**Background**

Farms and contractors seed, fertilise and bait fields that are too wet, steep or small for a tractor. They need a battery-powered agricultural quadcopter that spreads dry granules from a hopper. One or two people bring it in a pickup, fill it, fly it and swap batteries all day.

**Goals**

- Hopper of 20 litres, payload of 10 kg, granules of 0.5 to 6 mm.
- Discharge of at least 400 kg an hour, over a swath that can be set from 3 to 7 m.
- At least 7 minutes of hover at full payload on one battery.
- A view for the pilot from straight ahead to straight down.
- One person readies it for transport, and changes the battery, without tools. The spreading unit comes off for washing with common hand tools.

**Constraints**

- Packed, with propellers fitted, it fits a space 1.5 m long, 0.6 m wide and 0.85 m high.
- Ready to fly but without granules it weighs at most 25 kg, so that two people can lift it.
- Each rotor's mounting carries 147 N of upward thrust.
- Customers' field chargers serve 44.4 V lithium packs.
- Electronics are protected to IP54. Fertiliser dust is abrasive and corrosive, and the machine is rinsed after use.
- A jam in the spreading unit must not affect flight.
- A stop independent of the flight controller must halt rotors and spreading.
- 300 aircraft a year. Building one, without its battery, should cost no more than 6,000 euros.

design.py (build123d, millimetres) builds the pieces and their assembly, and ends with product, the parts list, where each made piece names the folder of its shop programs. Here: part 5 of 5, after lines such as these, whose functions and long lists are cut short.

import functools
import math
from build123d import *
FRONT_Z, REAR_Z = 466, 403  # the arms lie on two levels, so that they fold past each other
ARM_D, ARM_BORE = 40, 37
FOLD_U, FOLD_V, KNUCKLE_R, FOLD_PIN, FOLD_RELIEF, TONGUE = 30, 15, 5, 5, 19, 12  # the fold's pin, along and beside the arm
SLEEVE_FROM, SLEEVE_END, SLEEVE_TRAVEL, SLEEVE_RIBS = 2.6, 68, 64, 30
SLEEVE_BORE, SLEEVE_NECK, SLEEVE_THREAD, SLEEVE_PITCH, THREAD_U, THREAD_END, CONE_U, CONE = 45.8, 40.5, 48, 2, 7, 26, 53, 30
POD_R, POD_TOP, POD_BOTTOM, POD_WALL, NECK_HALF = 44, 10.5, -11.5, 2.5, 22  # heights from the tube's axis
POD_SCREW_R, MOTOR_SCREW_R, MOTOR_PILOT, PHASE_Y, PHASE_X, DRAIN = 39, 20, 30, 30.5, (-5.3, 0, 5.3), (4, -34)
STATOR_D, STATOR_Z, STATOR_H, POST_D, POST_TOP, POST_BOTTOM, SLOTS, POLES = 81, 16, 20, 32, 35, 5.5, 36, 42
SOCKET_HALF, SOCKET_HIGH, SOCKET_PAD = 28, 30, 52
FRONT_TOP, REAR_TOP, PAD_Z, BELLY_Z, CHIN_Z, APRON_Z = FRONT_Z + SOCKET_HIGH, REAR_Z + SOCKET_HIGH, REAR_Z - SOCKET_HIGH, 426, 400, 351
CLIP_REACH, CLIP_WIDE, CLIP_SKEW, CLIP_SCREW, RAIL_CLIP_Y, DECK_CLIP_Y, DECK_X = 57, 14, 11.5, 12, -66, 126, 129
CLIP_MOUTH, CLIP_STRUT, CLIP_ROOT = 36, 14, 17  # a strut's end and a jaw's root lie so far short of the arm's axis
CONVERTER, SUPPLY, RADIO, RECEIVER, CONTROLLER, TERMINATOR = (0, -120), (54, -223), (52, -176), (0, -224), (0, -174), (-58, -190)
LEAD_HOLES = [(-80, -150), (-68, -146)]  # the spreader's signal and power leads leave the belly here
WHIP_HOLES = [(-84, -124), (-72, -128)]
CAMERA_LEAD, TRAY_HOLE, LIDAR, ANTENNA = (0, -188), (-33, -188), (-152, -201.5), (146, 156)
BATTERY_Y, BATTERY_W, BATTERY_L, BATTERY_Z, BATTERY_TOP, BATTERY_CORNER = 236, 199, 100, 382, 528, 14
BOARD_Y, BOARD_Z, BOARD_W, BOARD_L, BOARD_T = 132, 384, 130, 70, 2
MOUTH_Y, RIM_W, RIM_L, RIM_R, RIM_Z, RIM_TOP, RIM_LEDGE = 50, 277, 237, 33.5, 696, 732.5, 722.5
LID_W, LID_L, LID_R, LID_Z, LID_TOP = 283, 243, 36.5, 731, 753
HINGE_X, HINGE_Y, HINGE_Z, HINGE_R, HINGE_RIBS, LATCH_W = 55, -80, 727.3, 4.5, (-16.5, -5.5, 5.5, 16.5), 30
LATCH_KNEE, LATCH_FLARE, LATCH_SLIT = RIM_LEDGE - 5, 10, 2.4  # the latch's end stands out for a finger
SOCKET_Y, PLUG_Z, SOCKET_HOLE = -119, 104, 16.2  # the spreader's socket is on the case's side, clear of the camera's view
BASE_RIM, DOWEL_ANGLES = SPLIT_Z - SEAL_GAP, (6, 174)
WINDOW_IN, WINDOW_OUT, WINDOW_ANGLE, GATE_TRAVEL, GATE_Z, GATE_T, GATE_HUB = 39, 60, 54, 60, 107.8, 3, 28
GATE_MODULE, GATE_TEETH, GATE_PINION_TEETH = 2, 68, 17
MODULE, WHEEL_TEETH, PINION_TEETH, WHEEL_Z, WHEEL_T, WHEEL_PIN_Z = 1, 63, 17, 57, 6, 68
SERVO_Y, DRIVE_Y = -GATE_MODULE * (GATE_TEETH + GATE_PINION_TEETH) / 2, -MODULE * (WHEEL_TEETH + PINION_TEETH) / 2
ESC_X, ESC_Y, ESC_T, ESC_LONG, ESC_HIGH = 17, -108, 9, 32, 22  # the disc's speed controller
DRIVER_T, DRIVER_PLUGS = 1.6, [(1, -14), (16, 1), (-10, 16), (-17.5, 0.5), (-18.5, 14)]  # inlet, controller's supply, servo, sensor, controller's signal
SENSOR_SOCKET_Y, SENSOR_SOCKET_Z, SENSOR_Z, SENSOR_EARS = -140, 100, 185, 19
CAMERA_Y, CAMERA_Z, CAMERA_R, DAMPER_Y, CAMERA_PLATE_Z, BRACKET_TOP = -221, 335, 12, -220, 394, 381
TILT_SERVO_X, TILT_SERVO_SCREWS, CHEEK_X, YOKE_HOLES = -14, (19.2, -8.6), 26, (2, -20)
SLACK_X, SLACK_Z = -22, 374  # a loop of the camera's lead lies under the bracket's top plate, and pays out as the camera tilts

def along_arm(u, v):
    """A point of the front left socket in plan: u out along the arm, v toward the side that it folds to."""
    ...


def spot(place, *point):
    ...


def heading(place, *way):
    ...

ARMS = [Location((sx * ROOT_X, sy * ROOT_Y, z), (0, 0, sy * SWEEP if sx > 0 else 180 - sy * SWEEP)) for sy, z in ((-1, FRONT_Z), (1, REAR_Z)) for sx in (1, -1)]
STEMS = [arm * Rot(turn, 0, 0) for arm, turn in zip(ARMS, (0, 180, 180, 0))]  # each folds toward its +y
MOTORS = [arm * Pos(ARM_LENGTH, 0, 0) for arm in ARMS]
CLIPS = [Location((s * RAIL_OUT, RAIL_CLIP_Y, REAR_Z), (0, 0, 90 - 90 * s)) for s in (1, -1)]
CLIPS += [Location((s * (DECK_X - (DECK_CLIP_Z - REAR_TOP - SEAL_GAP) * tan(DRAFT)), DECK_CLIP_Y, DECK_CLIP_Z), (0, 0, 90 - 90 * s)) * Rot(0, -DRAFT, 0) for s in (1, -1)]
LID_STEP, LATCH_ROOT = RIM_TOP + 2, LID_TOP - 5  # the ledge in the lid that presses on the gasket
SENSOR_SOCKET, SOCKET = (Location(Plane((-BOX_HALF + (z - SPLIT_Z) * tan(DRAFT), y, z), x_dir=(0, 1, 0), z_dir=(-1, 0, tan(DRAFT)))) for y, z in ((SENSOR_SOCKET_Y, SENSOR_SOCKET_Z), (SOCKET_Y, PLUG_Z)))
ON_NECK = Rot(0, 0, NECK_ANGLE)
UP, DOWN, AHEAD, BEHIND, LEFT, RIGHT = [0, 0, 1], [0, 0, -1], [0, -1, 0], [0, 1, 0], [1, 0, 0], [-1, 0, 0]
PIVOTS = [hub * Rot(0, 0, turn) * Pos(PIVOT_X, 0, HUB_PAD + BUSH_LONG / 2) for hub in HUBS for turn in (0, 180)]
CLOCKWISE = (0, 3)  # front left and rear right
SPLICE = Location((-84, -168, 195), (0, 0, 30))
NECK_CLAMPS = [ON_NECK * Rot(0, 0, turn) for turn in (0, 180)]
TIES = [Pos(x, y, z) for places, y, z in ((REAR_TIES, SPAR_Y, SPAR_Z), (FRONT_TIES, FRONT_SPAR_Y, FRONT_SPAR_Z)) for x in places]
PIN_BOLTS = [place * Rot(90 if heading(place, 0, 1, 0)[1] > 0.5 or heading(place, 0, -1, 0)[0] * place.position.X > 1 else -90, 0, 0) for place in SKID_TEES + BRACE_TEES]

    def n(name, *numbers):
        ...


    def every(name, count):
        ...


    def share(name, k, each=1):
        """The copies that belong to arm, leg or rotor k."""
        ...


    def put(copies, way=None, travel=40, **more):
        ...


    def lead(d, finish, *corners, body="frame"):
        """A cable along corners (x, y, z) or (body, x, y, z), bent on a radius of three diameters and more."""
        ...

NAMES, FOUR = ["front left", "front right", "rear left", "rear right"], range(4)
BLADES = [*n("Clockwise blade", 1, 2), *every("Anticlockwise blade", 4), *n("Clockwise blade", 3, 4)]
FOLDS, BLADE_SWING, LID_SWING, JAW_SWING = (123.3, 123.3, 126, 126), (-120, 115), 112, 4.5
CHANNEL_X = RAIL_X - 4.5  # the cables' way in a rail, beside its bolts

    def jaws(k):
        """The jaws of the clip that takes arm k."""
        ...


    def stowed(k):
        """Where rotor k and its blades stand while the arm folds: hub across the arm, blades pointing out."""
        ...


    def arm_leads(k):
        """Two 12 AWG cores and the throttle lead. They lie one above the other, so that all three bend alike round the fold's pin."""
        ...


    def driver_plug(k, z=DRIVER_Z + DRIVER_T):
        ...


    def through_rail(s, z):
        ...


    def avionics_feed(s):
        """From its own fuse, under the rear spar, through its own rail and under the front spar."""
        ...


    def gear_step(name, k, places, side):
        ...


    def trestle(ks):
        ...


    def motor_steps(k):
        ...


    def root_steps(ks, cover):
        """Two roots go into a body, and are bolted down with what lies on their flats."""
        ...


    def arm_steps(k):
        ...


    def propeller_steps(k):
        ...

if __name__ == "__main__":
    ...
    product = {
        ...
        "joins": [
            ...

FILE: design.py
            # These six stick by double-sided tape
            ["Damping pad-1", "Electronics tray-1", "glue"], ["Flight controller-1", "Damping pad-1", "glue"], ["Termination receiver-1", "Electronics tray-1", "glue"], ["Lidar-1", "Front body-1", "glue"],
            ["Avionics supply-1", "Electronics tray-1", "glue"], ["Disc controller-1", "Spreader base-1", "glue"],
            ["Camera pin-1", "Camera bracket-1", "glue"],
            ["Disc bearing inner-1", "Disc shaft-1", "glue"], ["Disc bearing outer-1", "Spreader base-1", "press"], ["Disc bearing outer-2", "Spreader housing-1", "press"], ["Shaft seal-1", "Spreader housing-1", "press"],
            ["Shaft seal-2", "Spreader base-1", "press"], ["Motor pinion-1", "Disc motor shaft-1", "press"]],
        "joints": [
            *[{"name": f"{NAMES[k]} fold", "type": "hinge", "on": "frame", "moves": f"{NAMES[k]} arm", "at": spot(STEMS[k], FOLD_U, FOLD_V, 0), "axis": heading(STEMS[k], 0, 0, 1), "range": [0, FOLDS[k]],
               "after": {**({**stowed(k - 2), f"{NAMES[k - 2]} fold": FOLDS[k - 2]} if k > 1 else {}), **stowed(k)}, "holds_by": [f"Lock sleeve-{k + 1}", f"Arm stem-{k + 1}"]} for k in FOUR],
            # Nine turns take a sleeve off its thread; it slides the rest of the way, and rides on the tube as the arm folds
            *[{"name": f"{NAMES[k]} sleeve", "type": "screw", "on": "frame", "moves": f"{NAMES[k]} sleeve", "at": spot(ARMS[k], THREAD_U, 0, 0), "axis": heading(ARMS[k], 1, 0, 0), "pitch": SLEEVE_PITCH,
               "range": [0, 360 * SLEEVE_TRAVEL / SLEEVE_PITCH], "comes_out": True} for k in FOUR],
            *[{"name": f"{NAMES[k]} rotor", "type": "hinge", "on": f"{NAMES[k]} arm", "moves": f"{NAMES[k]} rotor", "at": spot(MOTORS[k], 0, 0, STATOR_Z), "axis": UP} for k in FOUR],
            *[{"name": f"{NAMES[j // 2]} blade {j % 2 + 1}", "type": "hinge", "on": f"{NAMES[j // 2]} rotor", "moves": f"{NAMES[j // 2]} blade {j % 2 + 1}", "at": spot(PIVOTS[j], 0, 0, 0), "axis": UP,
               "range": sorted(a * (-1 if j // 2 in CLOCKWISE else 1) for a in BLADE_SWING), "holds_by": [f"Friction washer-{2 * j + 2}", BLADES[j]]} for j in range(8)],
            {"name": "lid", "type": "hinge", "on": "frame", "moves": "lid", "at": [0, HINGE_Y, HINGE_Z], "axis": LEFT, "range": [0, LID_SWING], "after": {"latch": 5}, "holds_by": "hand"},
            {"name": "camera tilt", "type": "hinge", "on": "frame", "moves": "camera", "at": [0, CAMERA_Y, CAMERA_Z], "axis": LEFT, "range": [-45, 135]},
            {"name": "gate", "type": "hinge", "on": "frame", "moves": "gate", "at": [0, 0, GATE_Z], "axis": UP, "range": [0, GATE_TRAVEL]},
            {"name": "gate pinion", "type": "hinge", "on": "frame", "moves": "gate pinion", "at": [0, SERVO_Y, GATE_Z], "axis": UP},
            {"name": "disc", "type": "hinge", "on": "frame", "moves": "disc", "at": [0, 0, WHEEL_Z], "axis": UP},
            {"name": "disc pinion", "type": "hinge", "on": "frame", "moves": "disc pinion", "at": [0, DRIVE_Y, WHEEL_Z], "axis": UP}],
        "stops": [*[{"joint": f"{NAMES[k]} fold", "at": FOLDS[k], "between": [f"Arm tube-{k + 1}", f"Arm clip-{(k + 2) % 4 + 1}"]} for k in FOUR],
                  {"joint": "lid", "at": LID_SWING, "between": ["Lid-1", "Hopper rim-1"]}],
        "couples": [{"follows": "gate pinion", "drive": "gate", "ratio": -GATE_TEETH / GATE_PINION_TEETH, "between": ["Gate pinion-1", "Gate-1"]},
                    {"follows": "disc pinion", "drive": "disc", "ratio": -WHEEL_TEETH / PINION_TEETH, "between": ["Motor pinion-1", "Disc wheel-1"]}],
        "limbs": [{"name": "latch", "of": "Lid-1", "box": [[-LATCH_W / 2 - 1, MOUTH_Y + LID_L / 2 - 3.2, LATCH_KNEE - LATCH_FLARE - 1], [LATCH_W / 2 + 1, MOUTH_Y + LID_L / 2 + LATCH_FLARE + 1, LATCH_ROOT - 0.5]],
                   "at": [0, MOUTH_Y + LID_L / 2 - 1.3, LATCH_ROOT], "axis": LEFT, "range": [0, 5]},
                  *[{"name": name, "of": f"Arm clip-{(k + 2) % 4 + 1}", "box": [[CLIP_REACH - CLIP_ROOT, -CLIP_WIDE, min(s * 10, s * 30)], [CLIP_REACH + ARM_D, CLIP_WIDE, max(s * 10, s * 30)]],
                     "at": spot(CLIPS[(k + 2) % 4], CLIP_REACH - CLIP_ROOT, 0, s * 12.5), "axis": heading(CLIPS[(k + 2) % 4], 0, -s, 0), "range": [0, JAW_SWING]} for k in FOUR for name, s in zip(jaws(k), (1, -1))]],
        "drives": [*[{"joint": f"{NAMES[k]} rotor", "by": [f"Stator-{k + 1}", f"Magnet ring-{k + 1}"], "rated": 2.5, "peak": 5, "speed": 23100, "brake": False} for k in FOUR],
                   {"joint": "disc", "by": ["Disc motor-1", "Disc motor shaft-1"], "rated": 0.9, "peak": 1.5, "speed": 6600, "brake": False},
                   {"joint": "gate", "by": ["Gate servo-1", "Gate servo output-1"], "rated": 3, "peak": 10, "speed": 90, "brake": False},
                   {"joint": "camera tilt", "by": ["Tilt servo-1", "Tilt servo output-1"], "rated": 0.06, "peak": 0.18, "speed": 300, "brake": False}],
        "tools": [{"on": "Hopper-1", "at": [0, 20, 480], "payload_kg": 10}],
        "carries": [{"on": ["Hopper-1"], "newtons": 105}],
        # Supply and signals
        #   44.4 V, 80 A in loaded hover, 220 A for seconds: battery (own protection and fuse) - 250 A battery socket - two 6 AWG leads - distribution board. Pulling the battery cuts everything.
        #   44.4 V, 20 A each in hover, 53 A at full thrust: distribution board (a 60 A fuse that breaks 20 kA DC, for each) - XT60 - two 12 AWG cores, plugged into the 80 A speed controller by bullets - three phase wires - stator. Sensorless, no brake.
        #   44.4 V, 1.5 A, twice: distribution board (a sand-filled 3 A fuse that breaks 10 kA DC, and a latching 10 A plug, for each) - left and right rail - avionics supply. Either feed alone carries it.
        #   5 V, 2 x 3 A, on two leads: avionics supply - flight controller - position receiver, lidar. 12 V, 2 A: the same way - radio, camera.
        #   5 V, 1 A: avionics supply - termination receiver - tilt servo. The avionics supply feeds nothing of the spreader's.
        #   44.4 V, 6 A: distribution board (sand-filled 10 A fuse that breaks 10 kA DC) - right rail - converter.
        #   24 V, 9.3 A with disc and gate both at their peaks: converter (12.5 A) - power lead - Y splice - 15 A plug - driver board (10 A fuse) - disc controller - three phase wires - disc motor, 8.1 A.
        #   7.4 V, 5 A: disc controller - driver board - gate servo, 3.5 A stalled. 5 V, 2 A: the driver board's own regulator - its processor, and by the M8 plug the level sensor.
        #   Stop: the four throttle signals run from the flight controller through the termination receiver, which cuts them, and through the left rail to the distribution board.
        #   It cuts the tilt servo's lead too, and drops the converter's enable line, which takes the 24 V off disc and gate. It does all this without the flight controller, and whenever it loses its own supply.
        "cables": [
            *[lead(8, colour, (x, BATTERY_Y - BATTERY_L / 2 - 10, 414), (x, BOARD_Y + 18, 414), (x, BOARD_Y + 18, BOARD_Z + BOARD_T)) for x, colour in ((8, "red rubber"), (-8, "black rubber"))],
            *[core for k in FOUR for core in arm_leads(k)],
            *[lead(5.2, colour, *[spot(MOTORS[k], x, PHASE_Y, z) for z in (POD_BOTTOM + 6, STATOR_Z - 2.5)], body=f"{NAMES[k]} arm")
              for k in FOUR for x, colour in zip(PHASE_X, ("blue rubber", "yellow rubber", "orange rubber"))],
            lead(5, "black rubber", (-14, BOARD_Y - 24, BOARD_Z + BOARD_T), (-14, BOARD_Y - 24, 422), (-70, 160, 422), *through_rail(-1, 422), (-70, -150, 470), (-64, -120, 461), (-39, -120, 461)),
            lead(4, "grey rubber", (14, BOARD_Y - 24, BOARD_Z + BOARD_T), (14, BOARD_Y - 24, 422), (70, 160, 422), *through_rail(1, 422), (84, -160, 478), (-29, -160, 478), (-30, -176, 449), (TERMINATOR[0] + 12, -175, 449)),
            *[lead(2.8, "black rubber", (s * ANTENNA[0], ANTENNA[1], PAD_Z + 8), *[(s * x, -y, z) for u, v, z in ((-48, 21.5, 394), (-48, 21.5, 426), (-54, 2, 426), (-78, 8, 426)) for x, y in [along_arm(u, v)]],
                   (s * 114, 146, 397), (s * CHANNEL_X, 128, 397), (s * CHANNEL_X, -142, 397), (s * 100, -151, 414), (s * 99, -172, 428), (s * 88, -172, 474), (RADIO[0] + s * 5, -134, 470), (RADIO[0] + s * 5, -134, 452), (RADIO[0] + s * 5, -155, 452)) for s in (1, -1)],
            *[avionics_feed(s) for s in (1, -1)],
            lead(3, "red rubber", (SUPPLY[0] + 12, SUPPLY[1] + 5, 451), (84, SUPPLY[1] + 5, 453), (78, -196, 468), (46, -169, 468), (36, -169, 459), (20, -169, 459)),
            lead(3, "red rubber", (SUPPLY[0] + 12, SUPPLY[1] - 5, 451), (90, SUPPLY[1] - 5, 453), (84, -190, 466), (50, -159, 466), (36, -159, 459), (20, -159, 459)),
            lead(2, "red rubber", (SUPPLY[0] - 12, SUPPLY[1] + 5, 451), (31, SUPPLY[1] + 5, 451), (28, -205, 451), (TERMINATOR[0] + 12, -205, 449)),
            lead(2, "white rubber", (TERMINATOR[0] - 12, -195, 449), (-84, -195, 449), (-84, -195, 465), (-90, -140, 465), (-80, -110, 461), (-39, -110, 461)),
            lead(2.5, "grey rubber", (20, -189, 459), (36, -189, 461), (40, -219, 459), (21, -219, 459)),
            lead(2.5, "grey rubber", (20, -179, 459), (30, -179, 466), (RADIO[0], -179, 466), (RADIO[0], -179, 457)),
            lead(2.5, "grey rubber", (-20, -179, 459), (-32, -179, 459), (-35, -185, 449), (TERMINATOR[0] + 12, -185, 449)),
            lead(2.8, "black rubber", (*LIDAR, FRONT_Z - SOCKET_HIGH + 0.3), (*LIDAR, 442), *[spot(ARMS[1], u, 23, z) for u, z in ((-24, -17), (-24, 6), (-70, 6))], (-50, -169, 472), (-34, -169, 459), (-20, -169, 459)),
            lead(2.8, "black rubber", (-20, -189, 459), (TRAY_HOLE[0], -189.5, 459), (TRAY_HOLE[0], -189.5, 420), (-1.2, CAMERA_LEAD[1], 420), (-1.2, CAMERA_LEAD[1], SLACK_Z), (SLACK_X, CAMERA_LEAD[1], SLACK_Z),
                 (SLACK_X, CAMERA_Y + 12.5, SLACK_Z), (YOKE_HOLES[0], CAMERA_Y + 12.5, SLACK_Z), (YOKE_HOLES[0], CAMERA_Y + 12.5, 350), ("camera", 11, CAMERA_Y + 8, CAMERA_Z + 8)),
            lead(2, "orange rubber", (TERMINATOR[0] + 12, -195, 449), (-38, -195, 449), (-38, -204, 469), (TRAY_HOLE[0], -186, 469), (TRAY_HOLE[0], -186, 424), (1.6, CAMERA_LEAD[1], 424), (1.6, CAMERA_LEAD[1], 367),
                 (YOKE_HOLES[1], CAMERA_Y + 12.5, 370), (YOKE_HOLES[1], CAMERA_Y + 12.5, 348), (YOKE_HOLES[1], CAMERA_Y + 6.1, 341)),
            lead(4, "black rubber", (-20, -159, 459), (*LEAD_HOLES[0], 462), (*LEAD_HOLES[0], 380), (*spot(SPLICE, -7, 0, 0)[:2], 250), spot(SPLICE, -7, 0, 5)),
            lead(6, "black rubber", (-39, -130, 461), (*LEAD_HOLES[1], 461), (*LEAD_HOLES[1], 380), (*spot(SPLICE, 7, 0, 0)[:2], 250), spot(SPLICE, 7, 0, 5)),
            lead(6, "black rubber", spot(SPLICE, 0, 0, -36), spot(SPLICE, 0, 0, -62), (-112, -168, PLUG_Z), spot(SOCKET, 0, 0, 86), spot(SOCKET, 0, 0, 56)),
            *[lead(2, "black rubber", (-70, y, 449), (-80, y, 449), (*hole, 449), (*hole, 418), *[(hole[0] + 8, hole[1], z) for z in (392, low)], tip) for y, hole, low, tip in ((-185, WHIP_HOLES[0], 345, (0, -116, 284)), (-175, WHIP_HOLES[1], 368, (-24, -118, 338)))],
            lead(4, "red rubber", spot(SOCKET, 0, 0, -9), (DRIVER_PLUGS[0][0], SOCKET_Y, PLUG_Z), driver_plug(0, PLUG_Z), driver_plug(0)),
            *[lead(2.4, colour, Vector(driver_plug(1)) + (0, d, 0), Vector(driver_plug(1, 100 - d)) + (0, d, 0), (ESC_X, ESC_Y - 10 - d, 100 - d), (ESC_X, ESC_Y - 10 - d, BASE_RIM + ESC_HIGH))
              for d, colour in ((-2, "red rubber"), (2, "black rubber"))],
            *[lead(2.2, colour, (ESC_X, ESC_Y + ESC_LONG / 2, 75 + d), (ESC_X + d / 2, -72, 74 + d), (12 + d, -66, 72), (10 + d, DRIVE_Y - 17.5 + d / 2, 72))
              for d, colour in ((-2.4, "blue rubber"), (0, "yellow rubber"), (2.4, "orange rubber"))],
            lead(2.6, "white rubber", driver_plug(4), driver_plug(4, 110), (ESC_X, ESC_Y + 2, 110), (ESC_X, ESC_Y + 2, BASE_RIM + ESC_HIGH)),
            *[lead(1.3, colour, Vector(driver_plug(2)) + (d, 0, 0), Vector(driver_plug(2, 90 + d)) + (d, 0, 0), (-17, -122, 88 + d), (-19, -82, 74 + d), (-10, -82, 74 + d))
              for d, colour in ((-1.4, "orange rubber"), (0, "red rubber"), (1.4, "black rubber"))],
            lead(2.2, "black rubber", driver_plug(3), driver_plug(3, 86), (-1, SENSOR_SOCKET_Y - 4, 86), spot(SENSOR_SOCKET, 0, 0, -25), spot(SENSOR_SOCKET, 0, 0, -10)),
            lead(3.5, "black rubber", spot(SENSOR_SOCKET, 0, 0, 33), spot(SENSOR_SOCKET, 0, 0, 48), (-74.4, SENSOR_SOCKET_Y, 125), (-90, -40, 125), (-84, 0, 145), (-84, 0, SENSOR_Z - 14))],
        "order": [
            {"group": "front body", "steps": [put(n("Front body")), put(every("Cover insert", 8), UP, 70), put(n("Lidar") + every("Lead grommet", 2) + every("Stem spacer", 4), DOWN)]},
            {"group": "front legs", "steps": trestle((0, 1))}, {"group": "rear legs", "steps": trestle((2, 3))},
            *[{"group": f"bell {k + 1}", "steps": [put(share("Bell cap", k)), put(share("Motor shaft", k), UP, 50), put(share("Magnet ring", k), DOWN)]} for k in FOUR],
            *[{"group": f"pod cover {k + 1}", "steps": [put(share("Pod cover", k)), put(share("Lamp cover", k), UP), put(share("Speed controller", k), UP)]} for k in FOUR],
            *[{"group": f"motor {k + 1}", "steps": motor_steps(k)} for k in FOUR],
            *[{"group": f"propeller {k + 1}", "steps": propeller_steps(k)} for k in FOUR],
            {"group": "board", "steps": [put(n("Distribution board")), put(every("Arm plug", 4) + every("Arm fuse", 4), UP)]},
            {"group": "tray", "steps": [put(n("Electronics tray")), put(n("Converter") + n("Avionics supply") + n("Radio") + n("Position receiver") + n("Damping pad") + n("Termination receiver"), UP), put(every("Unit screw", 6), UP),
                                        put(n("Flight controller") + n("Tray grommet"), UP)]},
            {"group": "camera", "steps": [put(n("Camera bracket")), put(n("Camera"), AHEAD), put(n("Tilt servo") + n("Tilt servo output"), RIGHT), put(every("Tilt servo screw", 2), RIGHT), put(n("Camera pin"), LEFT),
                                          put(n("Camera dome"), DOWN, 50), put(every("Dome screw", 2), DOWN), put(every("Damper", 4), UP)]},
            {"group": "deck", "steps": [put(n("Rear deck")), put(n("Battery hood"), UP), put(every("Hood screw", 2), DOWN, 90),
                                        *[put(copies, heading(CLIPS[k], way, 0, 0), 15) for k in (2, 3) for copies, way in (
                                            (share("Arm clip", k), 1), (share("Deck clip screw", k - 2, 2), 1), (share("Deck clip nut", k - 2, 2), -1))]]},
            {"group": "hopper", "steps": [put(n("Hopper")), put(n("Hopper rim"), UP), put(n("Rim screw", 1, 2), AHEAD), put(n("Rim screw", 3, 4), BEHIND),
                                          put(n("Hopper nut", 1, 2), BEHIND, 15), put(n("Hopper nut", 3, 4), AHEAD, 15), put(n("Lid gasket"), UP),
                                          put(n("Rivet nut", 1, 2), LEFT, 20), put(n("Rivet nut", 3, 4), RIGHT, 20), put(n("Level sensor"), RIGHT, 15), put(every("Sensor screw", 2), RIGHT, 15), put(every("Sensor nut", 2), LEFT, 15)]},
            {"group": "disc motor", "steps": [put(n("Disc motor") + n("Disc motor shaft")), put(n("Motor plate"), DOWN), put(every("Disc motor screw", 2), DOWN), put(n("Motor pinion"), DOWN)]},
            {"group": "housing", "steps": [put(n("Spreader housing")), put(n("Disc bearing outer", 2) + n("Disc bearing inner", 2), DOWN, 60), put(n("Shaft seal", 1), UP), put(n("Gate wiper"), DOWN, 60),
                                           put(n("Sensor socket"), heading(SENSOR_SOCKET, 0, 0, 1), 15), put(n("Sensor socket nut"), heading(SENSOR_SOCKET, 0, 0, -1), 12),
                                           put(n("Spreader socket"), heading(SOCKET, 0, 0, 1), 15), put(n("Spreader socket nut"), heading(SOCKET, 0, 0, -1), 12)]},
            {"group": "spreader", "steps": [
                put(n("Spreader base")), put(n("Shaft seal", 2), DOWN), put(n("Disc bearing outer", 1) + n("Disc bearing inner", 1), UP, 70), put(n("Disc shaft"), UP, 110), put(n("Disc wheel"), UP, 100), put(n("Drive pin", 1), BEHIND, 25),
                put(["@disc motor"], UP, 70), put(every("Plate screw", 4), UP, 60), put(n("Gate servo") + n("Gate servo output"), UP), put(every("Servo screw", 4), UP),
                put(n("Disc controller") + every("Housing dowel", 2), UP), put(n("Gate pinion"), UP),
                put(n("Pinion washer"), UP), put(n("Pinion screw"), UP), put(n("Driver board"), UP), put(every("Driver screw", 2), UP),
                put(n("Spreader gasket"), UP, 90), put(n("Gate floor"), UP, 50), put(n("Gate"), UP, 50), put(["@housing"], UP, 100), put(n("Seal shroud"), UP), put(n("Agitator"), BEHIND, 50), put(n("Deflector"), DOWN, 50),
                put(every("Housing screw", 5) + every("Box screw", 2), DOWN), put(n("Drive pin", 2), BEHIND, 25), put(n("Spreading disc"), DOWN), put(n("Hand nut"), DOWN)]},
            put(n("Rear body")), put(n("Cover insert", *range(9, 15)), UP, 70), put(n("Stem spacer", 5, 6, 7, 8), DOWN), put(every("Antenna", 2), DOWN, 12), put(every("Antenna nut", 2), UP, 70),
            put(["@board"], UP, 60), put(every("Board screw", 4), UP, 60), put(n("Socket seal"), UP, 60), put(n("Battery socket"), UP, 60), put(every("Socket screw", 2), UP, 60),
            *root_steps((2, 3), every("Spar block", 2)), put(n("Left rail") + n("Right rail"), UP, 60),
            put(n("Edge strip", 3, 4), BEHIND, 4), put(n("Rail seal", 3, 4), AHEAD, 230), put(n("Rail seal", 1, 2), AHEAD, 60), put(n("Edge strip", 1, 2), AHEAD, 10), put(["@front body"], AHEAD, 70),
            put(every("Rail spacer", 8), UP, 120), put(n("Rear spar"), UP), put(every("Spar screw", 4), UP),
            put(["@front legs"], DOWN), put(["@rear legs"], DOWN), put(every("Seat spacer", 8), DOWN, 15),
            put(n("Frame washer", 1, 3, 5, 7), BEHIND, 18), put(n("Frame washer", 2, 4, 6, 8), AHEAD, 18), put(every("Frame bolt", 4) + every("Spar bolt", 4), UP, 140), put(every("Frame nut", 8), DOWN, 10), put(every("Skid", 2), AHEAD, 420),
            *[gear_step(name, k, PIN_BOLTS, side) for k in FOUR for name, side in (("Tee bolt", 1), ("Tee nut", -1))], put(n("Foot", 1, 2), AHEAD, 60), put(n("Foot", 3, 4), BEHIND, 60),
            *[put(share(name, k, each), way) for k, way in enumerate((LEFT, RIGHT)) for name, each in (("Arm clip", 1), ("Rail clip screw", 2))],
            put(every("Hopper mount", 2), UP), *[put(share("Mount screw", k, 2), path=[[0, 0, 15], [s * 40, 0, 0]]) for k, s in enumerate((1, -1))],
            put(["@tray"], UP, 70), put(every("Tray screw", 4), UP, 70), *root_steps((0, 1), n("Front spar")),
            *[step for k in FOUR for step in arm_steps(k)], put(every("Cable tie", len(TIES)), in_place="tied"),
            put(n("Camera plate"), DOWN), put(every("Camera screw", 2), DOWN), put(["@camera"], DOWN),
            put(n("Front gasket") + n("Rear gasket"), UP), put(n("Canopy"), UP), put(["@deck"], UP), put(every("Cover screw", 14), UP),
            put(["@hopper"], UP, 440), put(n("Hopper screw", 1, 2), LEFT), put(n("Hopper screw", 3, 4), RIGHT),
            put(n("Lid"), UP), put(n("Lid pin", 1), LEFT), put(n("Lid pin", 2), RIGHT),
            put(["@spreader"], DOWN, 60), *[put(share("Neck clamp", k), path=[spot(ON_NECK, 0, s * 45, 0), [s * 260, 0, 0]]) for k, s in enumerate((1, -1))],
            *[put(share(name, k), heading(place, 0, side, 0), travel) for name, side, travel in (("Neck screw", 1, 22), ("Neck nut", -1, 12)) for k, place in enumerate(NECK_CLAMPS)],
            put(n("Sensor plug"), heading(SENSOR_SOCKET, 0, 0, 1), 15),
            put(n("Spreader plug"), heading(SOCKET, 0, 0, 1)), put(n("Y connector"), AHEAD),
            *[step for k in FOUR for step in (put([f"@propeller {k + 1}"], UP), put(share("Hub screw", k, 4), UP))], put(n("Battery"), UP, 380)],
        "show": [{"move": {"lid": 100}, "seconds": 0.8}, {"move": {"lid": 0}, "seconds": 0.8},
                 *[{"move": {**{f"{NAMES[k]} rotor": turns * (-360 if k in CLOCKWISE else 360) for k in FOUR}, **more}, "seconds": 1.5, "steady": True}
                   for turns, more in ((1, {"camera tilt": 90}), (3, {"disc": -360, "gate": GATE_TRAVEL}), (5, {"disc": -1080, "gate": 0, "camera tilt": 0}))]],
        "spec": {"grams": 18400,
                 "volts": 44.4, "ip": 54,
                 "loads": [{"on": f"Motor pod-{k + 1}", "newtons": 147, "way": UP, "at": spot(MOTORS[k], 0, 0, POD_TOP)} for k in FOUR]},
    }
